We've got an integrator who equips mine rescue stations, and their first customer is a coal mine that wants a tracked search and rescue robot. It drives ahead of the team after an explosion or a roof fall, tests the air for methane, carbon monoxide and oxygen, and sends back colour and thermal pictures and voice. The integrator sets it up for that mine's radio network (900 MHz and 2.4 GHz, two antennas for each). They'll also put up to 10 kg of air packs or their own kit on it, so leave a flat place for that. Ten a year.

It works in firedamp, so IEC 60079 Group I applies. Anything meant to hold an explosion in must stand 10 bar, with a proof test at 15. IP67 please, and wading to 400 mm. It has to do 5 km/h on the flat, climb 30° of rubble, clear rails that stand 50 mm proud and drive three hours on the flat per charge. If the radio link drops, it cuts its drives within half a second and stays put on that slope. The cameras look out from at least 600 mm up and the air comes from at least 800 mm up, but nothing may stand above 1,100 mm: the roof is low. The mine's cage leaves 1,350 by 680 mm of floor. Their carrying frame is rated for 86 kg, so that's the limit without payload.

Aim for a build cost of about $80,000 each, and keep special tooling under $10,000 in all. We're a general engineering firm with machining, sheet metal, welding, printing and an electronics bench, and we have foundries, moulders, platers and cutting shops within reach.

# The design

**What the mine asks for, in newtons**

I carry 99 kg through the sums, my estimate for this layout, plus 10 kg of payload: 1,070 N.

- Climbing 30°: 1,070 × sin 30° = 535 N, or 134 N per track with four tracks. At the 112 mm pitch radius that is 15 N m each, before rolling drag.
- Speed: 5 km/h is 1.39 m/s.
- Energy: with 10% drag, 107 N × 1.39 m/s ÷ 0.7 efficiency = 212 W for driving.
- Explosion: 15 bar on a 386 × 256 mm opening pushes with 148 kN.

**Two short bodies, and what they beat**

| Question | Alternative | Why it loses | Choice |
|---|---|---|---|
| Chassis | One rigid body | With 928 mm between end axles it balances on a ridge | Two tracked bodies, ±45° pitch, ±10° yaw |
| Joint | Powered pitch | Lifting the loaded front body takes 53.5 kg × 9.81 × 0.32 m = 168 N m, nearly four times a track drive's peak | Free joint with buffers |
| Sparks | Every circuit intrinsically safe | A 300 W motor is far beyond such a circuit | Flameproof hulls; outside them, intrinsically safe circuits and a flameproof torch |
| Lid | Plain plate | 256 × √(0.45 × 1.5 / 240) = 14 mm thick, and the floor likewise | A pillar ties lid to floor; lid skin 7 mm |
| Hull | Casting or weldment | Patterns eat the tooling budget; welding softens 6061 beside the seam | Milled from block |
| Tower | Centre post | Needs its own holes in a flameproof lid | A-frame on the lid's edge screws |

The free joint cannot lift the nose onto a high step. The tracks must climb it.

**Keeping the explosion in**

Each hull is 450 × 320 × 130 mm. The lid has 28 M8 screws and one M16 into the 34 mm pillar, which stands on a sill that spreads its pull. Side walls are 6 mm with outside ribs, and the floor is 6 to 12 mm. The lid's 18 mm spigot and 8.6 mm of land give over 25 mm of flame path ahead of the O-ring.

Light alloy can spark on rusty steel. A 3 mm polypropylene plate therefore covers each belly, and stainless shoes cover the joint's skids.

**Torque through a flameproof wall**

Each track has a 24 V, 300 W gearmotor at 30:1 with brake and encoder. Two stand back to back on each hull's inner axle. Each reaches 154 mm inward, so the 160 mm half width just holds it.

Output is 0.72 × 30 × 0.9 = 19 N m rated, 45 peak. One wheel turn moves 11 × 64 = 704 mm of track, so 133 rpm gives 1.56 m/s. Each 2 N m brake holds 60 N m at the wheel.

The drive shaft has its own two 6205 bearings, which keep track load off the reducer. With the whole robot on one wheel, the outer bearing carries 1.07 × 64.5 / 24 = 2.9 kN before track tension, against 7.8 kN static. The 25 mm shaft sees 1,070 × 40.5 / 1,534 = 28 MPa there. It leaves through a bronze bush 26 mm long and 25.6 mm in bore, ahead of the water seal.

Turning on the spot makes the tracks skid. With friction of 0.6 and the weight shared evenly, a track pushes at most 0.6 × 1,070 / 4 = 161 N before it slips, which is 18 N m at its wheel, near the rated 19 on a guessed grip; steel hulls make it 27, so the stronger drives must be sized for turning too. Steered by the joint's 10°, the bodies follow a curve of about 3.7 m radius with little scrub.

**Tracks that stay on**

The rubber track is moulded round an endless aramid band that fixes its length. Two rows of lugs straddle a web on the wheels. The idler slides 22 mm inward, freeing 44 mm of belt for fitting, and 8 mm outward for tension.

**The joint**

A cross block turns on four 25 mm pins in bronze bushes. If the front body hangs level while the rear stands at 45°, its moment is 525 N × 0.32 m = 168 N m. At 36 mm from the axis, two buffers take 2.3 kN each; they are rated for 6.

**Eyes, air and radio**

The tower puts the tilt axis 667 mm up. Pan and tilt share one module: a 1.6 N m gearmotor and a 2:1 spur stage give 3 N m. A 3 kg head with its weight 50 mm off the axis needs 0.7 N m on a 30° slope. A clutch slips at 4 N m, so a blow puts no more than 2 N m on the gearmotor. Two 6802 bearings carry each spindle.

The sampling tube starts on the mast at 940 mm; the air then passes water trap and valve to the monitor. The antenna shelves stand at 420 mm, and their plugs hang from 408 down to about the wading line, on a slope below it, so they must be sealed.

**Cables**

A 26 mm hose arches over the joint with one link cable. Its 10 mm plugs pass the 16 mm bore. Barriers limit the energy in every cable that leaves a hull. An 18-way slip ring serves the pan axis, and loose cores take the tilt.

**Pieces, at ten robots a year**

Twenty hulls a year do not repay patterns or dies. Only the track needs a substantial mould.

| Pieces | Material | Process and what it asks |
|---|---|---|
| Hulls, lids | 6061-T6 | Milled; R11 inside corners for long cutters |
| Yokes, cross block | 7075-T6 | Milled; bores square to their faces |
| Motor flanges, cartridges, wheel discs | 6061-T6 | Turned, holes milled |
| Shafts, axles, pins, spindles | Stainless 420 | Turned; running seats ground, except on the spindles |
| Module cases, camera case, head bracket, tower top | 6061-T6 | Milled |
| Payload and radio cases | 6061-T6 | Milled |
| Tower sides, brackets, hoods, tail tray | 5052-H32 | Laser cut, bent where needed |
| Cog rings, track guides | HDPE | Milled from plate |
| Tracks | Natural rubber | Moulded; loose core segments between the lugs |
| Belly plates | PP | Laser cut, lips bent hot |
| Skid shoes | Stainless 304 | Laser cut, bent |
| Flame bushes, head gears | Phosphor bronze | Turned; gears hobbed |
| Gaskets, battery pads | Foam | Laser cut |

Gearmotors, batteries, bearings, seals, barriers, radios, cameras, gas monitor and torch are bought.

**Building and opening it**

1. Fit belly plates, drives, idlers and yokes to the hulls.
2. Fit electronics and batteries, put on both lids, then add the front deck.
3. Pin the bodies together and plug in the link cable.
4. Add the tail tray, then the tracks with idlers drawn in, then tower and head.

The rear lid opens only after tower and tail come off. Charging needs no lid opened, since each hull has a capped socket.

**Check against the brief**

| Target | Verdict |
|---|---|
| 10 kg payload, flat place | Met: about 185 × 190 mm clear between the lid's posts and gland; the size of the air packs is still to be asked |
| 10 bar, proof 15 | Missed as drawn: I expect local yielding at 15 bar by the sill, lid holes and collar. A stress calculation must size these spots anew, in steel, so that they hold, then comes the test |
| Group I | Missed as it stands. The standard allows at most 15% of light metals in Group I enclosures, and 6061 is nearly all aluminium; steel hulls of this shape would weigh nearly three times as much. Flameproof hulls and ib barriers also reach only level Mb, which must be switched off in firedamp, while this robot has to work in it. The light-alloy enclosures must be made of steel, for which welding must be weighed against milling again, and weight, drives and run time worked out anew. Stronger drives need wider hulls; the cage leaves 680 - 608 = 72 mm. For level Ma, barriers, outside circuits and torch must be ia, and what the hulls hold needs a second, independent protection, still to be worked out. Wheel discs, joint, cheeks, hoods, tail and tower are light alloy too and need steel or covers; the HDPE pieces and the tracks' rubber need antistatic grades |
| IP67, wading 400 mm | To be tested |
| 5 km/h | Met: 1.56 m/s, 5.6 km/h |
| 30° of rubble | To be tested. With 10% drag it takes 18 of the rated 19 N m; rougher ground draws on the 45 N m peak, and grip is unknown. Steel hulls and lids as thick as these add about 54 kg: 18 × 163 / 109 = 27 N m, beyond the rating, so the drives must be stronger |
| Rails 50 mm | Met: 57 mm, under the bellies and beside the tracks. A plain guide would hang 23 mm up between hull and track and touch a rail running lengthwise there, so its inner 16 mm are cut back to the bellies' height |
| Three hours | To be tested. The rear pack gives 640 Wh / (106 + 60 W) = 3.9 h, but with those 54 kg only 640 / (159 + 60) = 2.9 h, so the pack must grow with the weight |
| Drives cut in 0.5 s, hold on slope | To be tested: 0.3 s watchdog plus relays; brakes hold 60 N m against 15 |
| Cameras 600, air 800, top 1,100 mm | Met for the head's two cameras, 635 when tilted fully down, and for air, 940, and top, 1,000. A third camera, for driving, looks out at 224: missed. It must move up to 600 or more unless the mine exempts it, and I have yet to ask |
| 1,350 × 680 mm | Met: 1,208 × 608 with idlers fully out |
| 86 kg | Missed: about 99 kg, to be weighed; whole, it overloads the frame. The joint needs quick-release pins and a hose and cable coupling, so that the bodies are carried singly: about 43.5 and 55.5 kg now. Hull and lid are some 14 kg of each, by my estimate; steel as thick would add 14 × 1.9 = 27 kg and bring the rear to about 82 before anything else grows. They must therefore be thinner, in a stronger steel, and each body weighed again: it must stay under 86. The brief's limit is for the whole robot, so the integrator must first agree to two carries; there is no answer yet |
| Four antennas, two bands | Met: two whips for 900 MHz, two rods for 2.4 GHz |
| Three gases, colour and thermal pictures, voice | To be tested, with the air's delay in the tube. Drawn are a monitor for methane, carbon monoxide and oxygen, both cameras, speaker and microphone |
| Ten a year | Met: 40 tracks a year from one mould, under one a week; otherwise general machines |
| $80,000, tooling $10,000 | Not costed: steel enclosures, certified units and the track mould need quotes before release. Folded sheet, shared pan and tilt modules and bought drives help |

Other trade-offs:

- The polypropylene bellies are wear parts. Worn through, they bare light alloy to rusty rails, so a least thickness must be set and checked.
- The flame bush gap, about 0.6 mm on the diameter, must be gauged and checked against the standard.
- Lid screws drawn to 14 kN would press on the tail's soft sheet with 14,000 / 69 = 203 MPa under bare heads, about its yield. Each head there has a 16 mm washer, which lowers this to 14,000 / 137 = 102 MPa. Their tension still needs checking after the first days.

The model that follows doesn't yet have the changes that the missed targets call for. I can't release it for your mine before the steel enclosures with their drives and batteries, level Ma, the spots that yield at 15 bar, the parting joint, the driving camera's height and the cost are settled.

design.py (build123d, millimetres) builds the pieces and their assembly, and ends with product, the parts list, where each made piece names the folder of its shop programs. Its other words: bodies: what moves as one, the first standing still; joins: how the copies of a body hold; joints: a tree, each at 0 in the pose drawn; stops: copies that meet at the end of a range; couples: gears, screws, belts and cables; cables: drawn only; order: each copy with the way it comes from, and how far; show: about six seconds of the product at work; carries: the load of its use; yearly: how many are made in a year; spec: the ratings, loads, sizes and flows of such a product; drives: what moves each axis; tools: tool points with their payload; tolerances: datums, sizes and fits that matter, by piece. Part 1 of 5:

FILE: design.py
"""Two-bodied tracked mine rescue robot. X forward, Y left, Z up; the origin lies on the floor under the body joint.
The rear body is the front body's chassis turned half round."""

import math
from collections import defaultdict
from contextlib import contextmanager
from typing import NamedTuple

from build123d import *


UP, DOWN, AHEAD, BACK, LEFT, RIGHT = (0, 0, 1), (0, 0, -1), (1, 0, 0), (-1, 0, 0), (0, 1, 0), (0, -1, 0)
BOTH = (-1, 1)
LEAD_IN = 0.5  # chamfer on shaft ends, spigots and seats
SLIP, PRESS, TURNED_PRESS, SEAT = 0.04, 0.04, 0.08, 0.01  # off a spigot; on a ground pressed piece; on a turned one; on a k6 bearing seat
# Every screw in metal goes in with medium thread-locker.
# Firedamp: the two hulls are flameproof (IEC 60079-1, Group I) and hold all that can spark. Every circuit that leaves them is
# intrinsically safe (IEC 60079-11), so radio case, head and payload case only keep the weather out

# Tracks and wheels
AXLE_Z, DRIVE_X, WHEELBASE, TRACK_Y = 132, 176, 288, 239
IDLER_X, TRACK_X = DRIVE_X + WHEELBASE, DRIVE_X + WHEELBASE / 2
TRACK_W, TRACK_PITCH, CLEATS, COGS = 130, 64, 20, 11
BAND_R, BAND_T, BAND_HOLE, BAND_HOLE_PITCH = 112, 1, 10, 40  # the cord band lies on the pitch line
INNER_COVER, TREAD_COVER, EDGE_COVER = 2, 4, 5  # rubber over the band
BAND_PIN_D = 3  # pins in the mould hold the band off the edges
BELT_T = INNER_COVER + BAND_T + TREAD_COVER
WHEEL_R, RING_W, RING_BORE, RING_WEB = BAND_R - BAND_T / 2 - INNER_COVER, 60, 148, 10
RING_RELIEF_D, RING_LUG_W = 164, 18  # the bore is relieved between the bolts
CLEAT_H, CLEAT_ROOT, CLEAT_TIP, CLEAT_JOG = AXLE_Z - WHEEL_R - BELT_T, 12, 6, 2
LUG_H, LUG_ROOT, LUG_TIP, LUG_W, LUG_Y = 12, 14, 9, 24, RING_WEB / 2 + 1
LUG_LAND, LUG_LEAD = 5, 30  # beyond this land the lugs' inner flanks slope away at this angle
COG_GAP, COG_ROOT_R, COG_WALL, WINDOW_R, COG_CORNER = 18, 94, 4, 88, 4.5
DISC_D, DISC_T, DISC_SPIGOT, DISC_PCD = 176, 3, 2, 161
DISC_RELIEF = (98, 142)  # the discs' inner faces are relieved between these diameters
DISC_Y = TRACK_Y + RING_W / 2
KEYHOLE_D = 14  # two in each idler disc let a hexagon key through to the slide's screws, one diagonal pair at a time
RIM_NUT_D, RIM_NUT_HEAD_D, RIM_NUT_HEAD_T = 8, 14, 2  # sleeve nuts right through the cog ring

# Hull and lid; the hull's origin is the middle of its flange's top
HULL_X, HULL_TOP, HULL_L, HULL_W, HULL_H, HULL_CORNER = 305, 190, 450, 320, 130, 12
# Hull and lid contain 10 bar and are tested at 15; every entry has six threads, every plain joint 25 of flame path ahead of its O-ring
FLANGE_T, LAND, HULL_WALL, END_WALL, ROOT_R, RIB_Z, RIB_FOOT = 15, 32, 6, 9, 11, 86, 14
FLOOR_T, LEDGE_T, FLOOR_R, WELL_T, WELL_L, WELL_W = 9.5, 12, 3, 6, 72, 232  # under the battery, along the walls, under the gearmotors
BAY_L, BAY_W, SIDE_Y, END_X = HULL_L - 2 * LAND, HULL_W - 2 * LAND, HULL_W / 2, HULL_X - HULL_L / 2
STAY_X, STAY_D, STAY_PLAY, STAY_SEAL_T, SILL_L, SILL_T = 292, 34, 0.3, 2, 140, 36  # a pillar ties the lid's middle to the floor
LID_T, LID_SKIN, LID_SPIGOT, LID_SPIGOT_W, LID_COLLAR_D = 10, 7, 18, 3, 56
KEEL_W, KEEL_H, LID_RIB, LID_RIB_H, LID_RIB_Y, CROSS_RIB = 20, 14, 10, 4, 90, 40  # the lid's ribs
BELLY_Z = HULL_TOP - HULL_H
DECK_Z, LEDGE_Z, FLOOR_Z = HULL_TOP + LID_T, BELLY_Z + LEDGE_T, BELLY_Z + FLOOR_T
BELLY_W, BELLY_T, BELLY_R, BELLY_CORNER, BELLY_LIP_H, BELLY_PLAY = BAY_W + 2 * (HULL_WALL + RIB_FOOT), 3, 3, 4, 18, 1
BOLT_EDGE, SIDE_PITCH, END_PITCH = 11, 55, 42
BOLT_Y = SIDE_Y - BOLT_EDGE
CORD, CORD_GROOVE_W, CORD_GROOVE_H, CORD_OUT = 3.53, 4.8, 2.7, 11  # AS568 face groove
SMALL_CORD, SMALL_GROOVE_W, SMALL_GROOVE_H = 2, 2.7, 1.5  # ISO 3601 face groove
TOW_Z = 155
NOSE_GLAND_Y, NOSE_GLAND_Z, CHARGE_Y, CHARGE_Z, VENT_Y, VENT_Z = -80, 164, 110.5, 92, 55, 155

# Track drive, measured outward along the axle
PILOT_D, PILOT_L, REDUCER_IN = 70, 27, 6  # the pilot runs on as a sleeve over the reducer; it and the cartridge's spigot are flame paths
MOUNT_D, MOUNT_T, MOUNT_PCD, MOUNT_RING, MOUNT_CORE_D, LOBE_W = 104, 34, 90, 75, 83, 12
CARTRIDGE_SPIGOT_D, CARTRIDGE_SPIGOT_L, CARTRIDGE_T, CARTRIDGE_PLAY, END_PLAY = 64, 27, 8, 0.1, 0.2
AXLE_D, BEARING_D, BEARING_W, COLLAR_W = 25, 52, 15, 9  # 6205
FLAME_D, FLAME_L, FLAME_GAP, SEAL_D, SEAL_W = 32, 26, 0.6, 40, 7  # the shaft runs clear of the bush; IEC 60079-1 shaft gland with rolling bearings
STUB_D, STUB_L, HUB_BORE, HUB_D, HUB_L, HUB_SHIM_T, WASHER_T = 16, 37, 22, 44, 26, 1, 4
REDUCER_D, REDUCER_L, REDUCER_BOSS, REDUCER_PCD, REDUCTION = 62, 66, 40, 52, 30
MOTOR_D, MOTOR_L, BRAKE_D, BRAKE_L, ENCODER_D, ENCODER_L, ROTOR_SHAFT = 68, 48, 66, 24, 40, 10, 8
CARTRIDGE_Y = SIDE_Y + MOUNT_T
SHAFT_Y, HUB_Y = CARTRIDGE_Y - CARTRIDGE_SPIGOT_L, DISC_Y - 1 - HUB_L
FLAME_Y = SHAFT_Y + 2 * BEARING_W + COLLAR_W + 1
STUB_KEY, HUB_KEY = (5, 5, 22, 3, -24), (6, 6, 25, 3.5, 87.5)  # DIN 6885: width, height, length, depth in the shaft, place along it
HUB_KEY_TURNS = (0, 180)  # two keys: 50 MPa in the hub at 45 N m

# Idler and track guide
SLIDE_L, SLIDE_W, SLIDE_T, SLIDE_SUNK, SLIDE_BOSS_D, SLIDE_BOSS_H = 104, 80, 12, 2, 42, 30
SLOT_X, SLOT_Z, SLIDE_OFFSET, SLACKEN, TIGHTEN = 26, 30, 8, 22, 8  # drawn in, the track has 44 to spare; its lugs need 38 to pass over a wheel
SLIDE_Y, CLAMP_X = SIDE_Y - SLIDE_SUNK, IDLER_X + SLIDE_OFFSET + (TIGHTEN - SLACKEN) / 2
STUD_D, STUD_HEAD_D, STUD_HEAD_T, STUD_BORE, STUD_FLOOR, IDLER_BEARING_Y, IDLER_GAP = 30, 38, 3, 18, 10, 216, 12
CLIP_Y, CLIP_GROOVE_D, CLIP_GROOVE_W, CLIP_T = IDLER_BEARING_Y + 2 * BEARING_W + IDLER_GAP, 23.9, 1.3, 1.2  # DIN 471
ADJUSTER_X, ADJUSTER_L, ADJUSTER_W, ADJUSTER_H, ADJUSTER_PITCH, JACK_Y, JACK_L = 360, 16, 50, 16, 32, 167.8, 80  # head and locknut lie open between the wheels
GUIDE_Z, GUIDE_T, GUIDE_RIB, GUIDE_BOLTS = AXLE_Z - WHEEL_R + 1, 44, 16, (47, 72)
SLEEVE_D, SLEEVE_L, SLEEVE_FLANGE_D, SLEEVE_FLANGE_T = 10, 25, 15, 2

# Body joint, about its centre
PITCH_RANGE, YAW_RANGE = 45, 10
YOKE_T, YOKE_H, YOKE_SQUARE, YOKE_WINDOW, EAR_T, EAR_R = 14, 104, 80, 50, 16.5, 26
PIN_D, PIN_SOCKET, BUSH_D, BUSH_FLANGE_D, BUSH_FLANGE_T, COVER_D, COVER_T, COVER_PCD = 25, 18, 32, 39, 3.5, 52, 2, 42
CROSS_X, CROSS_Y, CROSS_Z, WING_T, WING_Z, WING_CREST, WING_NOSE_Z = 22, 76, 32, 24, 64, 12, 20
SKID_X, SKID_ANGLE = 44, 20  # a ramp ahead of each lower wing rides over rails
SHOE_T, SHOE_LEG, SHOE_R, SHOE_SCREW = 4, 40, 6, 28  # on a stainless shoe, since light alloy sparks on rusty steel
BUFFER_D, BUFFER_H, BUFFER_Y, BUFFER_Z, BUFFER_STUD, SHIMS, SHIM_T, SENSOR_SOCKET_Z = 30, 20, 64, 36, 16, 2, 2, 8
EAR_GAP = BUSH_FLANGE_T + 0.1  # end play
SENSOR_Y = CROSS_Y + EAR_GAP + EAR_T + SENSOR_SOCKET_Z
YOKE_FACE = END_X - YOKE_T
PIN_L = PIN_SOCKET + BUSH_FLANGE_T + EAR_T - 0.5
ELBOW_Y, ELBOW_W, ELBOW_L, ELBOW_H, ELBOW_PITCH, PORT_D, PORT_RING = 114, 31, 44, 36, 56, 19, 23
PORT_SEAT_D, PORT_SEAT_L, LINK_PLUG_D, LINK_PLUG_L, LINK_D = 21, 22, 10, 30, 4.5  # a socket is sunk in each hose port; its plug passes hose, hose end and elbow
HOSE_X, HOSE_D, HOSE_BORE, HOSE_SEAT, HOSE_END_H, HOSE_TOP = 52, 26, 16, 86, 112, 470

# Hoods, cheeks and payload case
HOOD_X, HOOD_END, HOOD_W, HOOD_Z, HOOD_BEVEL, HOOD_T, HOOD_POSTS = 80, 250, 258, 251.5, 23, 1.5, (135, 215)
HOOD_SETBACK = 20  # the rear hood stands clear of the front hose end at full pitch and yaw
CHEEK_X, CHEEK_W, CHEEK_Z, CHEEK_BEVEL, CHEEK_DROP, CHEEK_RAIL, FOOT_T = 55, 38, 255, 32, 75, 8, 10
CASE_X, CASE_L, CASE_W, CASE_H, CASE_WALL, CASE_FLOOR, CASE_LID_T, GASKET_T, GASKET_SQUEEZE = 385, 240, 226, 44, 4, 2, 4, 3, 1
GASKET_GAP, SEAL_WASHER_T, STOP_RINGS = GASKET_T - GASKET_SQUEEZE, 1, {4: 7, 6: 10}  # rings round the screws set the squeeze
POSTS, POST_D, POST_H = [(-110, -70), (-110, 30), (-75, 103), (65, 103), (110, 0), (10, -103)], 14, 34
CASE_TOP, CASE_GLAND, NOSE_CAMERA_Y = DECK_Z + CASE_H + GASKET_GAP + CASE_LID_T, (92, 85), -50
STRAP_X, STRAP_W, STRAP_T = HULL_X + SIDE_PITCH / 2, 28, 1.5

# Inside the hulls
BATTERY_X, BATTERY = 404, (180, 210, 81.5)
HOLDER_X, HOLDER_W, HOLDER_T, HOLDER_FOOT, HOLDER_SCREW_Y = 50, 25, 2, 19, 118  # two straps hold each pack in its pocket
PAD_L, PAD_T, PAD_GAP, PAD_Y = 40, 3, 2, 83  # four pads, squeezed by a third, press with 280 N; the pack can't rise as far as its pocket is deep
RAIL_X, RAIL_EAR, DRIVER_Y, DRIVER, CONTACTOR_Y, CONTACTOR = 243, 4, -40, (56, 110, 30), 70, (44, 44, 42)
BARRIER_X, BARRIER = 127, (22, 120, 70)
TRAY_X, TRAY_L, TRAY_W, TRAY_T, TRAY_POST, TRAY_WING, TRAY_WINDOW = 388, 208, 248, 2, 85, (44, 90), (84, 76)
TRAY_Z, TRAY_POSTS = LEDGE_Z + TRAY_POST, [(97 * i, 117 * j) for i in BOTH for j in BOTH]
BOARD_Y, BOARD_L, BOARD_W, BOARD_T, BOARD_CORNER, BOARD_POST = -58, 140, 90, 1.6, 2, 10
BOARD_HOLES = [(52 * i, y) for i in BOTH for y in (-38, 0, 38)]
BOARD_PLUGS = {**{name: ((-BOARD_L / 2, y), BACK) for name, y in (("driver", -38.5), ("battery", -28.5), ("barrier", -4.5), ("right brake", 17.5), ("coil", 25), ("left brake", 32.5))},
               **{name: ((x, BOARD_W / 2), LEFT) for name, x in (("head", -63), ("video", -38), ("tail", -10), ("network", 22))},
               "computer": ((BOARD_L / 2, 22), AHEAD), "leak": ((38, -BOARD_W / 2), RIGHT)}
# The units stand in a row; their sockets (JST GH) open into an aisle 45 wide or more
UNITS = {"Safety barrier": ((-122, 76), (48, 72, 24)), "Head driver": ((-77, 87), (36, 50, 16)), "Video encoder": ((-38, 80), (36, 80, 18)),
         "Network switch": ((6, 89), (46, 46, 20)), "Computer": ((67, 62), (70, 100, 24))}
UNIT_SOCKETS = {  # face, place along it, height
    "Safety barrier": {"head": (RIGHT, 16, 17), "video": (RIGHT, 0, 17), "power": (RIGHT, -16, 17), "radio 1": (RIGHT, 8, 6), "radio 2": (RIGHT, -8, 6), "tower": (BACK, -16, 16), "tail": (BACK, 20, 16)},
    "Head driver": {"out": (RIGHT, -8, 10), "power": (RIGHT, 11, 10)},
    "Video encoder": {"out": (RIGHT, -11, 13), "power": (RIGHT, 0, 13), "net": (RIGHT, 11, 13)},
    "Network switch": {"radio 1": (RIGHT, -14, 6), "radio 2": (RIGHT, -4, 6), "video": (RIGHT, -9, 15), "computer": (RIGHT, 2, 15), "power": (RIGHT, 16, 6)},
    "Computer": {"net": (BACK, -22, 15), "power": (RIGHT, 23, 15)}}
PROBE_AT, PROBE = (228, -116), (20, 14, 8)

# Tower
TOWER_X, TOWER_Y, TOWER_T, TOWER_LEAN, TOWER_SLANT, TOWER_FOOT_W, TOWER_TOP_W = -195, 146, 6, 17, 342, 165, 96
TAB_Z, KNEE_Z, TOWER_BOLT_Z, TOWER_BOLT_X, TOWER_TOP_Z, TOP_H, TOP_T = 234, 285, 255, 55, 614, 20, 6
TOWER_WINDOWS, TIE_HOLES, TOP_BOLT_X, TOP_BOLT_DOWN = [(76, 94), (172, 78), (250, 60), (306, 38)], [(116, 59), (182, 54)], 33, 9
FOOT_L, FOOT_H, FOOT_WALL = 208, 72, 10
KNOB_D, KNOB_H, KNOB_STUD = 38, 11, 15  # a knob comes free 2 short of the track
FOOT_Y = TOWER_Y - TOWER_T - FOOT_WALL
MAST_Y, MAST_Z, MAST_D, MAST_TOP, ARM_T = 228, 282, 12, 1000, 18
MAST_SOCKET, MAST_FLOOR, MAST_BOSS = 40, 8, 22  # the mast is bonded into a blind, drained socket
ARM_DOWEL_D, ARM_DOWEL_DOWN = 6, 13  # keeps the mast arm from turning on its screw

# Pan and tilt module; its origin is the output face, the motor lies at -x
MODULE, PINION_TEETH, GEAR_TEETH, GEAR_W, GEAR_Z, BACKLASH = 1, 18, 36, 8, -30.5, 0.08
CENTRES = MODULE * (PINION_TEETH + GEAR_TEETH) / 2
POD_L, POD_W, POD_CORNER, GEAR_CASE_L, MOTOR_CASE_L, POD_WALL, POD_CAP_T = 70, 48, 6, 35, 58, 7, 4
POD_SCREWS, POD_DOWELS = [(x, 18.5 * j) for x in (-40.5, 18.5) for j in BOTH], [(-18, 20 * j) for j in BOTH]
SPINDLE_D, SPINDLE_BORE, SPINDLE_BACK, SPINDLE_IN, OUTPUT_GAP, CLUTCH_D, CLUTCH_OD, CLUTCH_FLATS = 15, 9, 52, 14, 5, 17, 28, 15.2
SPINDLE_OUT = TOP_T + OUTPUT_GAP + SPINDLE_IN
SPINDLE_FLAT, SPINDLE_FLAT_W, SET_IN = 0.8, 6, 9.5
SET_Z = SPINDLE_OUT - SPINDLE_IN + SET_IN
NOSE_RING, NOSE_GROOVE = (12.5, 1.5), (SPINDLE_OUT - SPINDLE_IN + 2.5, 2, 12.6)  # ISO 3601 piston groove: place, width, root; thread-locker seals the set screw
PAN_RANGE, TILT_RANGE, OVERRUN = (-170, 170), (-45, 80), 2.4  # the stop pins meet just outside the controller's range
STOP_PIN_D, STOP_PIN_L, STOP_PIN_IN, STOP_R = 4, 10, 5.5, 30
STOP_LEAD = OVERRUN + 2 * math.degrees(math.asin(STOP_PIN_D / 2 / STOP_R))
HEAD_ENCODER_L, HEAD_ENCODER_EAR, ENCODER_PLUG_X, ENCODER_SCREWS = 10, 3, 15.5, [(0, 16 * j) for j in BOTH]
SLIP_RING_D, SLIP_RING_L, SLIP_RING_EAR, SLIP_RING_POST = 16, 26, 2, 10
SPRING_D, SPRING_BORE, SPRING_T, SPRING_H, PRESSURE_T = 35.5, 18.3, 0.9, 1.5, 1.5  # DIN 2093 C 35.5: 700 N at this height
SMALL_BEARING_D, SMALL_BEARING_W, SMALL_SEAL_D = 24, 5, 26  # 6802
SERVO_D, SERVO_L, SERVO_BOSS, SERVO_PCD, SERVO_SHAFT, SERVO_SOCKET_Z = 26, 46, 12, 19, 6, -42

# Head
HEAD_Z, TILT_X, TILT_Z, HEAD_FACE_Y, HEAD_T = TOWER_TOP_Z + OUTPUT_GAP, 52, 48, -36, TOP_T
CAMERA_L, CAMERA_H, CAMERA_W, CAMERA_CORNER, CAMERA_WALL, CAMERA_INNER_R, CAMERA_PLATE_T, CAMERA_BEVEL = 90, 68, 81, 12, 4, 20, 16, 1
LENSES, WINDOW_D, WINDOW_T, SHELF, SHELF_Y = (21, 56), 30, 2, (40, 8, 72), -19
LAMP_AT = (CAMERA_L / 2, 17, sum(LENSES) / 2)  # lights what the camera looks at when it tilts out of the torch's beam
TORCH_D, TORCH_L, TORCH_TAIL, TORCH_Z, CLAMPS, CLAMP_T, CLAMP_BOLT_Z = 46, 335, -145, 101, (5, 52), 10, 80
VOICE_AT, VOICE_D = (-28, 50), 44
TORCH_TIE_X, TIE_W, TIE_T = 74, 3.6, 1.2

# Tail
TAIL_X, TAIL_W, TAIL_Z, TAIL_H, TAIL_SIDE, TAIL_T, TAIL_R, TAIL_FLOOR_T, TAIL_FLOOR_END = -590, 332, 111, 117, 56, 3, 10, 2, -312
TAIL_DECK, TAIL_CORNER = DECK_Z + TAIL_FLOOR_T, 4
BRACKET_X, BRACKET_W, BRACKET_IN, BRACKET_Y, BRACKET_OUT, BRACKET_Z, BRACKET_T = -470, 110, 136, 169, 240, 420, 3
ANTENNA_Y, WHIP_X, ROD_X, ROD_D, COAX_Z = 218, -30, 35, 16, 378
RIGHT_BRACKET_SCREWS, TAIL_WASHER_D, TAIL_WASHER_T = [(-36, 318), (29, 297)], 30, 1.5
CROSSBAR_X, CROSSBAR_Z, CROSSBAR_D = 40, 396, 14
RADIO_X, RADIO_L, RADIO_W, RADIO_H, RADIO_FOOT, RADIO_CAP_T, RIB_H = -375, 196, 84, 165, 48.5, 4, 3
RADIO_WALL, RADIO_INNER_R, RADIO_FOOT_T = 4, 20, 4
RADIO_END, GUARD_T = RADIO_L / 2 + GASKET_GAP, 6
RADIO_SCREWS, COAX_GLANDS, COAX_GLAND_Z = [(35 * i, y) for i in BOTH for y in (7, RADIO_H - 7)], (-60, -20, 20, 60), 34
RADIOS, FEED_Z = (58, 92), 28
STOP_Y, KEY_Y = -25, 60  # stop button and key stand on the case's top, well inside the tracks
SWITCH_HOLE, SWITCH_SEAT, SWITCH_BARREL, SWITCH_NUT_T, SWITCH_DEPTH, NOTCH_W, NOTCH_REACH = 22.3, 32, 16, 5, 47, 3.2, 13  # IEC 60947-5-1, 22 mm
TRAP_X, TRAP_Y, TRAP_D, TRAP_H, TRAP_PORT_Z, GUARD_Z, TRAP_SCREWS = -360, -131, 46, 190, 124, 11, [(-25, 114), (-25, 138)]
MONITOR_AT, MONITOR, VALVE_AT = (12, 268), (56, 100, 44), (-15, 340)
TUBE_TIES, TUBE_SIDE, TUBE_OUT, TUBE_BOW, TUBE_RISE = (725, 520), 240, 11.2, 30, 45  # the sample tube bows between two ties on the left rod antenna
COUPLING_RUN, COUPLING_L = [(-577, 40, 218), (-505, 96, 218)], 30  # the sample hose's run across the tray
GROMMETS = {"Tray grommet": (10, 6, TAIL_FLOOR_T), "Coax grommet": (8, 4.5, BRACKET_T), "Hose grommet": (13, 9, GUARD_T)}  # hole, bore, panel
DECK_SOCKETS, GROMMET_X = [(-STAY_X, 90), (-STAY_X, 58)], -560  # tail cable, tower cable

# Screws: pitch, cap head diameter, key, clearance hole, button head diameter and height
METRIC = {3: (0.5, 5.5, 2.5, 3.4, 5.7, 1.65), 4: (0.7, 7, 3, 4.5, 7.6, 2.2), 5: (0.8, 8.5, 4, 5.5, 9.5, 2.75), 6: (1, 10, 5, 6.6, 10.5, 3.3), 8: (1.25, 13, 6, 9, 14, 4.4), 10: (1.5, 16, 8, 11, 17.5, 5.5),
          16: (2, 24, 14, 17.5, 28, 8.8)}
SMALL_KEY = {3: 2, 4: 2.5, 5: 3, 6: 4, 8: 5}
HEXAGON_H = {8: 5.3, 10: 6.4}
DRILL_POINT, GLAND_PITCH = 140, 1.5


# ---------------------------------------------------------------- features

class Bore(NamedTuple):
    """A hole that enters at `at` against `up`. seat is a counterbore (diameter, depth), sunk a countersink's diameter."""
    at: tuple
    up: tuple
    d: float
    depth: float
    kind: str = "drill"
    through: bool = True
    pitch: float = 0
    seat: tuple = (0, 0)
    sunk: float = 0

    @property
    def drill(self):
        return round(self.d - {"drill": 0, "tap": self.pitch, "ream": 0.2 if self.d < 13 else 0.5, "bore": 0}[self.kind] + 0.001, 1)

    @property
    def drilled(self):
        return self.depth if self.through else self.depth + {"tap": 2 * self.pitch, "ream": 1}.get(self.kind, 0)


def drilled(d, spots, up, depth, through=True, **more):
    return [Bore(p, up, d, depth, "drill", through, **more) for p in spots]


def clearance(m, spots, up, depth, seat=0, sunk=False):
    return drilled(METRIC[m][3], spots, up, depth, seat=(math.ceil(METRIC[m][1] + 1), seat) if seat else (0, 0), sunk=2.24 * m * sunk)


def tapped(m, spots, up, depth, through=False, pitch=0, **more):
    return [Bore(p, up, m, depth, "tap", through, pitch or METRIC[m][0], **more) for p in spots]


def reamed(d, spots, up, depth, through=False, **more):
    return [Bore(p, up, d, depth, "ream", through, **more) for p in spots]


def bored(d, spots, up, depth, through=False):
    return [Bore(p, up, d, depth, "bore", through) for p in spots]


def frame(at, up=UP, x=None):
    return Plane(origin=at, x_dir=x, z_dir=up).location


def polar(r, angle):
    return r * math.cos(math.radians(angle)), r * math.sin(math.radians(angle))


def circle(d, count, z, start=0):
    return [(*polar(d / 2, start + 360 * k / count), z) for k in range(count)]


def level(spots, z):
    return [(x, y, z) for x, y in spots]


def revolved(points):
    with BuildPart() as solid:
        with BuildSketch(Plane.XZ):
            Polygon(*points, align=None)
        revolve(axis=Axis.Z)
    return solid.part


def cut_holes(holes):
    """Takes the listed holes out of the part that is being built."""
    cutters = []
    for h in holes:
        r, core = h.d / 2, h.drill / 2
        mouth = [(r, 0)]
        if h.seat[1]:
            mouth = [(h.seat[0] / 2, 0), (h.seat[0] / 2, -h.seat[1]), (r, -h.seat[1])]
        elif h.sunk or h.kind in ("ream", "bore"):
            rim = h.sunk / 2 or r + LEAD_IN
            mouth = [(rim, 0), (r, r - rim)]
        tip = 0 if h.through or h.kind == "bore" else core / math.tan(math.radians(DRILL_POINT / 2))
        outline = dict.fromkeys([(0, 0), *mouth, (r, -h.depth), (core, -h.depth), (core, -h.drilled), (0, -h.drilled - tip)])
        cutters.append(frame(h.at, h.up) * revolved(list(outline)))
    if cutters:
        add(cutters, mode=Mode.SUBTRACT)


def turned_section(outside, inside=None, edge=LEAD_IN):
    """Half section of a stepped round piece. A side is (z, d, z, d, ..., z); every outer corner is chamfered."""
    def side(row):
        return [(row[k] / 2, row[k + e]) for k in range(1, len(row), 2) for e in BOTH]
    corners = [Vector(p) for p in side(outside) + side(inside or (outside[0], 0, outside[-1]))[::-1]]
    points = []
    for a, b, c in zip(corners[-1:] + corners, corners, corners[1:] + corners[:1]):
        size = min(edge, 0.45 * (a - b).length, 0.45 * (c - b).length)
        if b.X and size > 0.1 and (b - a).cross(c - b).Z > 0:
            points += [b + (a - b).normalized() * size, b + (c - b).normalized() * size]
        else:
            points.append(b)
    return [(p.X, p.Y) for p in points]


def turned(outside, inside=None, edge=LEAD_IN):
    return revolved(turned_section(outside, inside, edge))


def ring(bore, d, height, edge=LEAD_IN):
    return turned((0, d, height), (0, bore, height), edge)


def block(length, width, z0, z1, corner=0, at=(0, 0)):
    with BuildPart() as solid:
        with BuildSketch(Plane.XY.offset(z0)):
            with Locations(at):
                RectangleRounded(length, width, corner) if corner else Rectangle(length, width)
        extrude(amount=z1 - z0)
    return solid.part


def hexagon(flats, z0, z1):
    with BuildPart() as solid:
        with BuildSketch(Plane.XY.offset(z0)):
            RegularPolygon(flats / 2, 6, major_radius=False)
        extrude(amount=z1 - z0)
    return solid.part


def small_groove(bore, z):
    """Face groove for a 2 mm O-ring of that bore, from z upward."""
    mean, top = bore + SMALL_CORD, z + SMALL_GROOVE_H
    return turned((z, mean + SMALL_GROOVE_W, top), (z, mean - SMALL_GROOVE_W, top), 0)


class Folds:
    """A strip bent across its length, from its outside leg lengths. lines: the bend lines in the flat; starts: where each leg's outside size begins."""

    def __init__(self, legs, angles, t, radius):
        self.angles, self.t, self.radius, self.k = angles, t, radius, 0.38 if radius <= t else 0.43 if radius <= 3 * t else 0.5
        self.starts, self.lines, self.allowances = [0], [], []
        for leg, angle in zip(legs, angles):
            back, allowance = (radius + t) * math.tan(math.radians(abs(angle) / 2)), math.radians(abs(angle)) * (radius + self.k * t)
            self.lines.append(self.starts[-1] + leg - back + allowance / 2)
            self.allowances.append(allowance)
            self.starts.append(self.lines[-1] + allowance / 2 - back)
        self.length = self.starts[-1] + legs[-1]


def folded(flat, folds):
    """The flat blank, bent; its first leg stays on z = 0."""
    place, begin, parts = Location(), -1, []
    for line, allowance, angle in [*zip(folds.lines, folds.allowances, folds.angles), (folds.length + 1, 0, 0)]:
        end = line - allowance / 2
        with BuildPart() as leg:
            extrude(flat, amount=folds.t, dir=UP)
            add(block(end - begin, 1000, 0, folds.t, at=((begin + end) / 2, 0)), mode=Mode.INTERSECT)
            if angle:
                hinge = Axis((end, 0, folds.t + folds.radius), RIGHT) if angle > 0 else Axis((end, 0, -folds.radius), LEFT)
                revolve(leg.faces().sort_by(Axis.X)[-1], hinge, abs(angle))
        parts.append(place * leg.part)
        if angle:
            place = place * Pos(hinge.position) * Rot(0, -angle, 0) * Pos(-hinge.position) * Pos(-allowance, 0, 0)
        begin = end + allowance
    with BuildPart() as sheet:
        add(parts)
    return sheet.part


def plate(flat, t, holes=()):
    with BuildPart() as sheet:
        extrude(flat, amount=t, dir=UP)
        cut_holes(holes)
    return sheet.part


def panel(length, width, corner, *holes, at=(0, 0)):
    """A rounded rectangle with rows of (diameter, places) cut out of it."""
    with BuildSketch() as flat:
        with Locations(at):
            RectangleRounded(length, width, corner)
        for d, spots in holes:
            with Locations(*spots):
                Circle(d / 2, mode=Mode.SUBTRACT)
    return flat.sketch


def spur(teeth):
    """Involute outline at 20 degrees, with a tooth on +x."""
    pitch = MODULE * teeth / 2
    base, root, tip = pitch * math.cos(math.radians(20)), pitch - 1.25 * MODULE, pitch + MODULE

    def half(r):
        roll = [math.tan(a) - a for a in (math.radians(20), math.acos(min(1, base / r)))]
        return math.degrees((math.pi * MODULE / 2 - BACKLASH) / (2 * pitch) + roll[0] - roll[1])
    with BuildSketch() as outline:
        with BuildLine():
            for k in range(teeth):
                middle = 360 * k / teeth
                for s in BOTH:
                    Line(polar(root, middle + s * half(root)), polar(base, middle + s * half(base)))
                    ThreePointArc(*[polar(r, middle + s * half(r)) for r in (base, pitch, tip)])
                Line(polar(tip, middle - half(tip)), polar(tip, middle + half(tip)))
                Line(polar(root, middle + half(root)), polar(root, middle + 360 / teeth - half(root)))
        make_face()
    return outline.sketch


# ---------------------------------------------------------------- hulls and lids

def in_hull(x, y, z):
    return x - HULL_X, y, z - HULL_TOP


LID_BOLTS = [((k - 3.5) * SIDE_PITCH, j * BOLT_Y) for j in BOTH for k in range(8)] + [(i * (HULL_L / 2 - BOLT_EDGE), (k - 2.5) * END_PITCH) for i in BOTH for k in range(6)]
YOKE_BOLTS = [(i * YOKE_SQUARE / 2, j * YOKE_SQUARE / 2) for i in BOTH for j in BOTH]
SLIDE_BOLTS = [(CLAMP_X + i * SLOT_X, AXLE_Z + j * SLOT_Z) for i in BOTH for j in BOTH]
FLOOR_UNITS = {"Motor driver": (RAIL_X, DRIVER_Y, DRIVER), "Contactor": (RAIL_X, CONTACTOR_Y, CONTACTOR), "Link barrier": (BARRIER_X, 0, BARRIER)}
RAIL_SCREWS = [(x, y + j * (size[1] / 2 + 6)) for x, y, size in FLOOR_UNITS.values() for j in BOTH]
HOLDER_SCREWS = [(BATTERY_X + i * HOLDER_X, j * HOLDER_SCREW_Y) for i in BOTH for j in BOTH]
STAY_AT, TUB_X, TUB_Y, POST_W = (STAY_X - HULL_X, 0), BAY_L / 2 + END_WALL, BAY_W / 2 + HULL_WALL, 25
SIDE_RIBS = [(TRACK_X, GUIDE_RIB), (ADJUSTER_X, ADJUSTER_L), (CLAMP_X - SLOT_X, 18)]
RIB_NOTCH, RIB_NOTCHES = 20, [(TRACK_X, 112, HULL_TOP - FLANGE_T), (HULL_X + TUB_X - POST_W / 2, AXLE_Z - 19, AXLE_Z + 19)]  # depth; place, foot and top
END_RIBS = [(-1, -YOKE_SQUARE / 2, 22), (-1, YOKE_SQUARE / 2, 22), (1, 0, 18)]
BELLY_SCREWS = [*[(x - HULL_X, j * (BELLY_W / 2 - 9)) for x in (DRIVE_X, TRACK_X, CLAMP_X + SLOT_X) for j in BOTH],
                *[(end * (HULL_L / 2 - BOLT_EDGE), y) for end, y, _ in END_RIBS], STAY_AT]


def hull_side_holes(s):
    out, y = (0, s, 0), s * SIDE_Y
    return [*bored(PILOT_D, [in_hull(DRIVE_X, y, AXLE_Z)], out, LAND, True),
            *tapped(6, [in_hull(DRIVE_X + u, y, AXLE_Z + v) for u, v, _ in circle(MOUNT_PCD, 6, 0)], out, 15),
            *tapped(6, [in_hull(ADJUSTER_X, y, AXLE_Z + j * ADJUSTER_PITCH / 2) for j in BOTH] + [in_hull(TRACK_X, y, GUIDE_Z + z) for z in GUIDE_BOLTS], out, 12),
            *tapped(8, [in_hull(x, s * SLIDE_Y, z) for x, z in SLIDE_BOLTS], out, 19)]


HULL_HOLES = [*tapped(8, level(LID_BOLTS, 0), UP, FLANGE_T + 3), *hull_side_holes(1), *hull_side_holes(-1),
              *tapped(16, level([STAY_AT], 0), UP, 36), *tapped(4, level(BELLY_SCREWS, -HULL_H), DOWN, 11),
              *tapped(10, [in_hull(END_X, y, AXLE_Z + z) for y, z in YOKE_BOLTS], BACK, 19),
              *reamed(8 - 2 * SEAT, [in_hull(END_X, j * YOKE_SQUARE / 2, AXLE_Z) for j in BOTH], BACK, 11),
              *tapped(12, [in_hull(END_X, ELBOW_Y, AXLE_Z)], BACK, LAND + 1, True, GLAND_PITCH, seat=(PORT_SEAT_D, PORT_SEAT_L)),
              *tapped(6, [in_hull(END_X, ELBOW_Y, AXLE_Z + j * ELBOW_PITCH / 2) for j in BOTH], BACK, 14),
              *tapped(8, [(HULL_L / 2, 0, TOW_Z - HULL_TOP)], AHEAD, 18),
              *tapped(12, [(-BAY_L / 2 - END_WALL, -SENSOR_Y, AXLE_Z - HULL_TOP)], BACK, END_WALL, True, GLAND_PITCH),
              *tapped(12, [(BAY_L / 2 + END_WALL, y, z - HULL_TOP) for y, z in ((NOSE_GLAND_Y, NOSE_GLAND_Z), (CHARGE_Y, CHARGE_Z))], AHEAD, END_WALL, True, GLAND_PITCH),
              *tapped(16, [(BAY_L / 2 + END_WALL, VENT_Y, VENT_Z - HULL_TOP)], AHEAD, END_WALL, True, GLAND_PITCH)]
HULL_FLOOR_HOLES = tapped(4, [in_hull(x, y, LEDGE_Z) for x, y in RAIL_SCREWS + HOLDER_SCREWS + [(TRAY_X + u, v) for u, v in TRAY_POSTS]], UP, 7)


def hull_plan(boss, width):
    """The walls from outside, with their ribs. A rib behind every outside screw keeps its hole blind."""
    with BuildSketch() as plan:
        Rectangle(2 * TUB_X, 2 * TUB_Y)
        for x, rib in [(DRIVE_X, boss), *SIDE_RIBS]:
            with Locations((x - HULL_X, 0)):
                Rectangle(rib, HULL_W if x == TRACK_X else width)
        for end, y, rib in END_RIBS:
            with Locations((end * HULL_L / 4, y)):
                Rectangle(HULL_L / 2, rib)
        with Locations((TUB_X, 0)):
            Rectangle(POST_W, width, align=(Align.MAX, Align.CENTER))
        if width == HULL_W:
            with Locations((-HULL_L / 4, TUB_Y)):  # the hose port's block
                Rectangle(HULL_L / 2, TUB_Y - ELBOW_Y + ELBOW_W / 2 + 2, align=(Align.CENTER, Align.MAX))
        fillet([v for v in plan.vertices() if abs(v.X) < TUB_X + 1 and abs(v.Y) < TUB_Y + 1 and abs(v.X) + abs(v.Y) < TUB_X + TUB_Y - 1], ROOT_R)
    return plan.sketch


def make_hull():
    belly, tub = hull_plan(GUIDE_RIB, BELLY_W), hull_plan(MOUNT_D, HULL_W)
    with BuildPart() as bay:
        with BuildSketch(Plane.XY.offset(LEDGE_T - HULL_H)):
            RectangleRounded(BAY_L, BAY_W, ROOT_R)
            with Locations(STAY_AT):  # a sill spreads the pillar's pull over the floor
                SlotOverall(SILL_L, STAY_D + 1, rotation=90, mode=Mode.SUBTRACT)
        extrude(amount=SILL_T - LEDGE_T)
        fillet(bay.edges().group_by(Axis.Z)[0], FLOOR_R)
        with BuildSketch():
            RectangleRounded(BAY_L, BAY_W, ROOT_R)
            with Locations(STAY_AT):
                Circle(STAY_D / 2, mode=Mode.SUBTRACT)
        extrude(amount=SILL_T - HULL_H)
    with BuildPart() as hull:
        extrude(Pos(0, 0, -HULL_H) * belly, amount=RIB_Z - BELLY_Z, dir=UP)  # every rib runs down to the belly
        extrude(Pos(0, 0, RIB_Z - HULL_TOP) * tub, amount=HULL_TOP - RIB_Z - FLANGE_T, dir=UP)
        with BuildSketch(Plane.XZ.offset(TUB_Y), Plane.XZ.offset(-SIDE_Y)):  # the drive bosses follow their six screws
            with Locations((DRIVE_X - HULL_X, AXLE_Z - HULL_TOP)):
                Rectangle(MOUNT_D + 2 * ROOT_R + 2, 2 * (AXLE_Z - RIB_Z))
                Trapezoid(4 * (AXLE_Z - RIB_Z) * math.sin(math.radians(60)), 2 * (AXLE_Z - RIB_Z), 60, rotation=180, mode=Mode.SUBTRACT)
        extrude(amount=SIDE_Y - TUB_Y, mode=Mode.SUBTRACT)
        for x, foot, top in RIB_NOTCHES:  # the first leaves room for a spanner on the jack screw
            add([block(2 * RIB_NOTCH, 2 * RIB_NOTCH, foot - HULL_TOP, top - HULL_TOP, at=(x - HULL_X, s * SIDE_Y)) for s in BOTH], mode=Mode.SUBTRACT)
        add(block(HULL_L, HULL_W, -FLANGE_T, 0, HULL_CORNER))
        add(bay.part, mode=Mode.SUBTRACT)
        add(block(WELL_L, WELL_W, WELL_T - HULL_H, 0, ROOT_R, (DRIVE_X - HULL_X, 0)), mode=Mode.SUBTRACT)
        add(block(BATTERY[0] + 1, BATTERY[1] + 1, FLOOR_T - HULL_H, 0, ROOT_R, (BATTERY_X - HULL_X, 0)), mode=Mode.SUBTRACT)
        with BuildSketch():  # O-ring groove
            for out, mode in ((CORD_OUT + CORD_GROOVE_W / 2, Mode.ADD), (CORD_OUT - CORD_GROOVE_W / 2, Mode.SUBTRACT)):
                RectangleRounded(BAY_L + 2 * out, BAY_W + 2 * out, ROOT_R + out, mode=mode)
        extrude(amount=-CORD_GROOVE_H, mode=Mode.SUBTRACT)
        with BuildSketch(*[Plane(in_hull(CLAMP_X, s * SLIDE_Y, AXLE_Z), AHEAD, (0, s, 0)) for s in BOTH]):  # guideways of the idler slides
            RectangleRounded(SLIDE_L + SLACKEN + TIGHTEN + 1, SLIDE_W + 0.3, 4.5)
        extrude(amount=SLIDE_SUNK, mode=Mode.SUBTRACT)
        add([frame(in_hull(DRIVE_X, s * SIDE_Y, AXLE_Z), (0, -s, 0)) * small_groove(MOUNT_RING, 0) for s in BOTH], mode=Mode.SUBTRACT)
        cut_holes(HULL_HOLES + HULL_FLOOR_HOLES)
    return hull.part


BELLY_L, BELLY_LIP = HULL_L + 2 * (BELLY_R + BELLY_T), BELLY_T + BELLY_LIP_H
BELLY_FOLDS = Folds((BELLY_LIP, BELLY_L, BELLY_LIP), (90, 90), BELLY_T, BELLY_R)
BELLY_HOLES = clearance(4, [(BELLY_LIP, y, BELLY_L / 2 + x) for x, y in BELLY_SCREWS], AHEAD, BELLY_T, sunk=True)


def belly_plate_flat():
    middle = BELLY_FOLDS.length / 2
    with BuildSketch() as flat:
        with Locations((middle, 0)):
            RectangleRounded(BELLY_FOLDS.length, BELLY_W, BELLY_CORNER)
        with Locations((middle + TRACK_X - HULL_X, 0)):
            RectangleRounded(2 * GUIDE_RIB, HULL_W - 2 * BELLY_PLAY, BELLY_CORNER)
        fillet([v for v in flat.vertices() if abs(v.X - middle) < HULL_L / 4 and abs(v.Y) < BELLY_W / 2 + 1], 6.5)
    return flat.sketch


def make_belly_plate():
    """Keeps the light alloy off rusty rails; its lips guard the hull's lower edges and take the drag"""
    with BuildPart() as skid:
        add(folded(belly_plate_flat(), BELLY_FOLDS))
        cut_holes(BELLY_HOLES)
    return skid.part


HOOD_SPOTS = [(x, j * LID_RIB_Y) for x in HOOD_POSTS for j in BOTH]
CASE_SCREWS = [(45 * i, j * LID_RIB_Y) for i in BOTH for j in BOTH]
RADIO_FEET = [(RADIO_X + i * RADIO_FOOT, j * LID_RIB_Y) for i in BOTH for j in BOTH]
LID_HOLES = clearance(8, level(LID_BOLTS, LID_T), UP, LID_T) + clearance(16, level([STAY_AT], LID_T), UP, LID_T)
COLLAR_HOLES = bored(STAY_D + STAY_PLAY, level([STAY_AT], -LID_SPIGOT), DOWN, LID_SPIGOT)
FRONT_LID_HOLES = LID_HOLES + tapped(4, [(x - HULL_X, y, LID_T) for x, y in HOOD_SPOTS + [(CASE_X + x, y) for x, y in CASE_SCREWS]], UP, 9)
REAR_LID_HOLES = [*LID_HOLES, *tapped(4, [(x + HOOD_SETBACK - HULL_X, y, LID_T) for x, y in HOOD_SPOTS] + [(-x - HULL_X, -y, LID_T) for x, y in RADIO_FEET], UP, 9),
                  *tapped(16, [(-x - HULL_X, -y, LID_T) for x, y in DECK_SOCKETS], UP, LID_T + LID_RIB_H, True, GLAND_PITCH)]


def lid(holes):
    """Keel and cross rib carry the pressure to the pillar; two more ribs keep the deck's holes blind. Spigot and collar are flame paths."""
    with BuildSketch() as halves:
        Rectangle(BAY_L - 2 * LID_SPIGOT_W, BAY_W - 2 * LID_SPIGOT_W)
        Rectangle(BAY_L, KEEL_W, mode=Mode.SUBTRACT)
        with Locations(STAY_AT):
            Circle(LID_COLLAR_D / 2, mode=Mode.SUBTRACT)
        fillet(halves.vertices(), ROOT_R)
    with BuildSketch() as panels:
        Rectangle(BAY_L - 2 * LID_SPIGOT_W, BAY_W - 2 * LID_SPIGOT_W)
        Rectangle(BAY_L, KEEL_W, mode=Mode.SUBTRACT)
        with Locations((0, -LID_RIB_Y), (0, LID_RIB_Y)):
            Rectangle(BAY_L, LID_RIB, mode=Mode.SUBTRACT)
        with Locations(STAY_AT):
            Rectangle(CROSS_RIB, BAY_W, mode=Mode.SUBTRACT)
            Circle(LID_COLLAR_D, mode=Mode.SUBTRACT)
        fillet(panels.vertices(), ROOT_R)
    with BuildPart() as cover:
        with BuildSketch():
            RectangleRounded(BAY_L - 0.2, BAY_W - 0.2, ROOT_R)
            RectangleRounded(BAY_L - 2 * LID_SPIGOT_W, BAY_W - 2 * LID_SPIGOT_W, ROOT_R, mode=Mode.SUBTRACT)
            with Locations(STAY_AT):
                Circle(LID_COLLAR_D / 2)
        extrude(amount=-LID_SPIGOT)
        add([block(BAY_L - 0.2, BAY_W - 0.2, -KEEL_H, 0, ROOT_R), block(HULL_L, HULL_W, 0, LID_T, HULL_CORNER)])
        for plan, z in ((halves, -LID_RIB_H), (panels, LID_T - LID_SKIN)):
            extrude(Pos(0, 0, z) * plan.sketch, amount=KEEL_H + z, dir=DOWN, mode=Mode.SUBTRACT)
        cut_holes(holes + COLLAR_HOLES)
    return cover.part


def make_front_lid():
    return lid(FRONT_LID_HOLES)


def make_rear_lid():
    return lid(REAR_LID_HOLES)


def make_lid_seal():
    with BuildPart() as seal:  # the free cord; the lid squeezes it by 24%
        for out, mode in ((CORD_OUT + CORD / 2, Mode.ADD), (CORD_OUT - CORD / 2, Mode.SUBTRACT)):
            add(block(BAY_L + 2 * out, BAY_W + 2 * out, 0, CORD, ROOT_R + out), mode=mode)
        fillet(seal.edges().filter_by(Axis.Z, reverse=True), 0.48 * CORD)
    return seal.part


HOOD_FOLDS = Folds((HOOD_Z - HOOD_BEVEL - DECK_Z - 2, HOOD_BEVEL * math.sqrt(2), HOOD_END - HOOD_X - HOOD_BEVEL, HOOD_Z - DECK_Z - 2), (45, 45, 90), HOOD_T, 4)


def hood_flat():
    screws = [(HOOD_FOLDS.starts[2] + x - HOOD_X - HOOD_BEVEL, y) for x, y in HOOD_SPOTS]
    return panel(HOOD_FOLDS.length, HOOD_W, 2, (5, screws), at=(HOOD_FOLDS.length / 2, 0))


def make_hood():
    return folded(hood_flat(), HOOD_FOLDS)


CHEEK_BOLTS = [x + HULL_X - CHEEK_X for x, y in LID_BOLTS if y == BOLT_Y and x + HULL_X < HOOD_END]
CHEEK_HOLES = clearance(8, [(x, FOOT_T, 0) for x in CHEEK_BOLTS], LEFT, FOOT_T) + drilled(14, [(x, CHEEK_Z - DECK_Z, 0) for x in CHEEK_BOLTS], LEFT, CHEEK_RAIL)


def make_cheek():
    """Side rail of the front hood; its leg guards the hull's corner."""
    length, top, rail = HOOD_END - CHEEK_X, CHEEK_Z - DECK_Z, CHEEK_RAIL
    knee = rail * math.tan(math.radians(22.5))
    with BuildPart() as cheek:
        with BuildSketch() as side:
            Polygon((0, -CHEEK_DROP), (rail, -CHEEK_DROP), (rail, 0), (length, 0), (length, top), (CHEEK_BEVEL, top), (0, top - CHEEK_BEVEL), align=None)
            fillet(side.vertices().sort_by_distance((rail, 0))[0], 7)
            with BuildSketch(mode=Mode.SUBTRACT) as window:
                Polygon((rail, FOOT_T), (length - rail, FOOT_T), (length - rail, top - rail), (CHEEK_BEVEL + knee, top - rail), (rail, top - CHEEK_BEVEL - knee), align=None)
                fillet(window.vertices(), 6.5)
        extrude(amount=CHEEK_W / 2, both=True)
        cut_holes(CHEEK_HOLES)
    return cheek.part


# ---------------------------------------------------------------- tracks and wheels

def cleat_places():
    """Each cleat's foot on the belt's inner face, from the top of the drive wheel on; local y points outward."""
    wrap, places = COGS * TRACK_PITCH / 2, []
    for k in range(CLEATS):
        half, run = divmod(k * TRACK_PITCH, WHEELBASE + wrap)
        turn = 180 * max(run - WHEELBASE, 0) / wrap
        places.append(Rot(0, 0, 180 * half) * Pos(min(run, WHEELBASE) - WHEELBASE / 2, 0) * Rot(0, 0, -turn) * Pos(0, WHEEL_R))
    return places


def make_cord_band():
    """Carries the track's pull; the rubber bonds to its dipped weave and keys through its holes."""
    with BuildPart() as band:
        with BuildSketch():
            SlotCenterToCenter(WHEELBASE, 2 * BAND_R + BAND_T)
            SlotCenterToCenter(WHEELBASE, 2 * BAND_R - BAND_T, mode=Mode.SUBTRACT)
        extrude(amount=TRACK_W / 2 - EDGE_COVER, both=True)
        with Locations(*[place * Pos(0, 0, k * BAND_HOLE_PITCH) for place in cleat_places() for k in (-1, 0, 1)]):
            Box(BAND_HOLE, 2 * BELT_T, BAND_HOLE, mode=Mode.SUBTRACT)
    return band.part


def lug_lane():
    """The room between the two rows of lugs. It widens toward their tips, and so leads a belt that is pushed aside back onto the wheel's web."""
    with BuildPart() as lane:
        with BuildSketch():
            SlotCenterToCenter(WHEELBASE, 2 * WHEEL_R)
        extrude(amount=LUG_Y)
        with BuildSketch(Plane.XY.offset(LUG_Y)):
            SlotCenterToCenter(WHEELBASE, 2 * (WHEEL_R - LUG_LAND))
        extrude(amount=LUG_H * math.tan(math.radians(LUG_LEAD)), taper=90 - LUG_LEAD)
        mirror(about=Plane.XY)
    return lane.part

def make_track():
    with BuildPart() as track:
        with BuildSketch():
            SlotCenterToCenter(WHEELBASE, 2 * (WHEEL_R + BELT_T))
            SlotCenterToCenter(WHEELBASE, 2 * WHEEL_R, mode=Mode.SUBTRACT)
        extrude(amount=TRACK_W / 2, both=True)
        for s in BOTH:
            jog, top = s * CLEAT_JOG, BELT_T + CLEAT_H
            with BuildSketch():  # each cleat steps aside at the middle of the belt
                with Locations(*cleat_places()):
                    Polygon((jog - CLEAT_ROOT / 2, BELT_T - 1), (jog + CLEAT_ROOT / 2, BELT_T - 1), (jog + CLEAT_TIP / 2, top), (jog - CLEAT_TIP / 2, top), align=None)
            extrude(amount=s * TRACK_W / 2)
            with BuildSketch(Plane.XY.offset(s * LUG_Y)):  # two rows of drive lugs straddle the wheels' web
                with Locations(*cleat_places()):
                    Polygon((-LUG_TIP / 2, -LUG_H), (LUG_TIP / 2, -LUG_H), (LUG_ROOT / 2, 1), (-LUG_ROOT / 2, 1), align=None)
            extrude(amount=s * LUG_W)
            with BuildSketch(Plane.XY.offset(s * TRACK_W / 2)):
                with Locations(*[place * Pos(0, BAND_R - WHEEL_R) for place in cleat_places()[::2]]):
                    Circle(BAND_PIN_D / 2)
            extrude(amount=-s * EDGE_COVER, mode=Mode.SUBTRACT)
        add([lug_lane(), make_cord_band()], mode=Mode.SUBTRACT)
    return track.part


RING_HOLES = drilled(RIM_NUT_D + 0.1, circle(DISC_PCD, 6, RING_W / 2), UP, RING_W)


def make_cog_ring():
    with BuildSketch() as windows:
        Circle(WHEEL_R - COG_WALL)
        Circle(WINDOW_R, mode=Mode.SUBTRACT)
        with PolarLocations(WHEEL_R, COGS):
            Rectangle(60, COG_GAP + 2 * COG_WALL, mode=Mode.SUBTRACT)
    with BuildPart() as wheel:
        Cylinder(WHEEL_R, RING_W)
        with BuildSketch() as bore:
            Circle(RING_RELIEF_D / 2)
            with PolarLocations(RING_BORE / 2, 6):
                Rectangle(RING_RELIEF_D - RING_BORE + 2, RING_LUG_W, mode=Mode.SUBTRACT)
            fillet([v for v in bore.vertices() if math.hypot(v.X, v.Y) > RING_BORE / 2], COG_CORNER)
            Circle(RING_BORE / 2)
        extrude(amount=RING_W, both=True, mode=Mode.SUBTRACT)
        extrude([f.fillet_2d(COG_CORNER, f.vertices()) for f in windows.faces()], amount=RING_W, both=True, mode=Mode.SUBTRACT)  # hollow cogs let the grit out
        for s in BOTH:
            with BuildSketch(Plane.XY.offset(s * RING_WEB / 2)):
                with PolarLocations(COG_ROOT_R, COGS):
                    RectangleRounded(30, COG_GAP, COG_CORNER, align=(Align.MIN, Align.CENTER))
            extrude(amount=s * RING_W, mode=Mode.SUBTRACT)
        cut_holes(RING_HOLES)
    return wheel.part


DISC_HOLES = clearance(5, circle(DISC_PCD, 6, DISC_T), UP, DISC_T)
KEYHOLES = drilled(KEYHOLE_D, [(s * SLOT_Z, s * SLOT_X, DISC_T) for s in BOTH], UP, DISC_T + DISC_SPIGOT)
DISC_RIM = (-DISC_SPIGOT, RING_BORE - 0.2, 0, DISC_D, DISC_T)
DRIVE_DISC = (HUB_Y - DISC_Y, HUB_D, -8, 58, *DISC_RIM), (HUB_Y - DISC_Y, HUB_BORE, -1, 50, DISC_T)
HUB_KEYWAY = HUB_BORE / 2 + 2.8  # DIN 6885
IDLER_HUB = IDLER_BEARING_Y - 1 - SEAL_W - DISC_Y
IDLER_WEB = IDLER_BEARING_Y + BEARING_W - DISC_Y
IDLER_SEAT = BEARING_D - 2 * SEAT  # N7 for the turning outer rings; the inner rings slide on a g6 axle
IDLER_DISC = (IDLER_HUB, 62, *DISC_RIM), (IDLER_HUB, IDLER_SEAT, IDLER_WEB, 46, IDLER_WEB + IDLER_GAP, IDLER_SEAT, DISC_T)
HUB_WASHER = (0, 36, WASHER_T), (0, 9, WASHER_T)
IDLER_CAP = (0, IDLER_SEAT + TURNED_PRESS, 8, 28, 17), (0, 44, 5, 0, 17)
IDLER_CAP_HOLES = tapped(6, [(0, 0, IDLER_CAP[0][-1])], UP, 7)  # for a puller
IDLER_SPACER = (0, 31, IDLER_GAP), (0, AXLE_D + 0.2, IDLER_GAP)
IDLER_AXLE = (0, STUD_HEAD_D, STUD_HEAD_T, STUD_D + PRESS, SLIDE_BOSS_H, STUD_D - SLIP, IDLER_BEARING_Y - SLIDE_Y, AXLE_D - SEAT, CLIP_Y + 4 - SLIDE_Y), None
IDLER_AXLE_HOLES = drilled(STUD_BORE, [(0, 0, IDLER_AXLE[0][-1])], UP, IDLER_AXLE[0][-1] - STUD_FLOOR, False)
MOTOR_FLANGE = (-PILOT_L, PILOT_D - SLIP, 0, MOUNT_D, MOUNT_T), (-PILOT_L, REDUCER_D + 1, -REDUCER_IN, REDUCER_BOSS, MOUNT_T - CARTRIDGE_SPIGOT_L, CARTRIDGE_SPIGOT_D, MOUNT_T)
FLAME_Z = FLAME_Y - CARTRIDGE_Y
CARTRIDGE_L = FLAME_Z + FLAME_L + SEAL_W + 6  # the last 6 reach over the wheel hub as a mud labyrinth
CARTRIDGE = ((END_PLAY - CARTRIDGE_SPIGOT_L, CARTRIDGE_SPIGOT_D - CARTRIDGE_PLAY, 0, MOUNT_D, CARTRIDGE_T, 62, FLAME_Z + 4, 52, CARTRIDGE_L),
             (END_PLAY - CARTRIDGE_SPIGOT_L, BEARING_D, FLAME_Z - 1 + END_PLAY, 46, FLAME_Z, FLAME_D, FLAME_Z + FLAME_L, SEAL_D, CARTRIDGE_L - 6, HUB_D + 2, CARTRIDGE_L))
FLAME_BUSH = (0, FLAME_D + TURNED_PRESS, FLAME_L), (0, AXLE_D + FLAME_GAP, FLAME_L)
SHAFT_END = HUB_Y + HUB_L - 1 - SHAFT_Y
DRIVE_SHAFT = (-STUB_L, STUB_D - SLIP, -2, AXLE_D + SEAT, BEARING_W, 31, BEARING_W + COLLAR_W, AXLE_D + SEAT, HUB_Y - HUB_SHIM_T - SHAFT_Y, HUB_BORE - SLIP, SHAFT_END), None
SHAFT_HOLES = tapped(8, [(0, 0, SHAFT_END)], UP, 18)
MOUNT_BOLTS = [p[:2] for p in circle(MOUNT_PCD, 6, 0, 30)]
MOTOR_FLANGE_HOLES = [*clearance(6, level(MOUNT_BOLTS, MOUNT_T), UP, MOUNT_T),
                      *clearance(5, circle(REDUCER_PCD, 4, MOUNT_T - CARTRIDGE_SPIGOT_L, 45), UP, MOUNT_T - CARTRIDGE_SPIGOT_L + REDUCER_IN, seat=5.5)]
CARTRIDGE_HOLES = clearance(6, level(MOUNT_BOLTS, 0), DOWN, CARTRIDGE_T)


def make_drive_disc():
    with BuildPart() as disc:
        add(turned(*DRIVE_DISC))
        add(Pos(0, 0, -DISC_SPIGOT) * ring(*DISC_RELIEF, DISC_SPIGOT, 0), mode=Mode.SUBTRACT)
        add(block(2 * HUB_KEYWAY, HUB_KEY[0], HUB_Y - DISC_Y, 0), mode=Mode.SUBTRACT)
        cut_holes(DISC_HOLES)
    return disc.part


def make_idler_disc():
    with BuildPart() as disc:
        add(turned(*IDLER_DISC))
        add(Pos(0, 0, -DISC_SPIGOT) * ring(*DISC_RELIEF, DISC_SPIGOT, 0), mode=Mode.SUBTRACT)
        cut_holes(DISC_HOLES + KEYHOLES)
    return disc.part


def make_hub_washer():
    return turned(*HUB_WASHER)


def make_idler_cap():
    with BuildPart() as cap:
        add(turned(*IDLER_CAP))
        cut_holes(IDLER_CAP_HOLES)
    return cap.part


def make_idler_spacer():
    return turned(*IDLER_SPACER)


def make_idler_axle():
    with BuildPart() as axle:
        add(turned(*IDLER_AXLE))
        add(Pos(0, 0, CLIP_Y - SLIDE_Y) * ring(CLIP_GROOVE_D, STUD_D, CLIP_GROOVE_W, 0), mode=Mode.SUBTRACT)
        cut_holes(IDLER_AXLE_HOLES)
    return axle.part


def lobed(profile, holes):
    """A turned piece whose flange is cut back between its six screws."""
    with BuildPart() as piece:
        add(turned(*profile))
        with BuildSketch() as outline:
            Circle(MOUNT_CORE_D / 2)
            with Locations(*MOUNT_BOLTS):
                Circle(LOBE_W / 2)
            fillet([v for v in outline.vertices() if abs(math.hypot(v.X, v.Y) - MOUNT_CORE_D / 2) < 0.01 and abs(v.Y) > 1], 6.5)
        extrude(amount=MOUNT_D, both=True, mode=Mode.INTERSECT)
        cut_holes(holes)
    return piece.part


def make_motor_flange():
    with BuildPart() as flange:
        add(lobed(MOTOR_FLANGE, MOTOR_FLANGE_HOLES))
        add(small_groove(MOUNT_RING, MOUNT_T - SMALL_GROOVE_H), mode=Mode.SUBTRACT)
    return flange.part


def make_cartridge():
    return lobed(CARTRIDGE, CARTRIDGE_HOLES)


def make_flame_bush():
    return turned(*FLAME_BUSH)
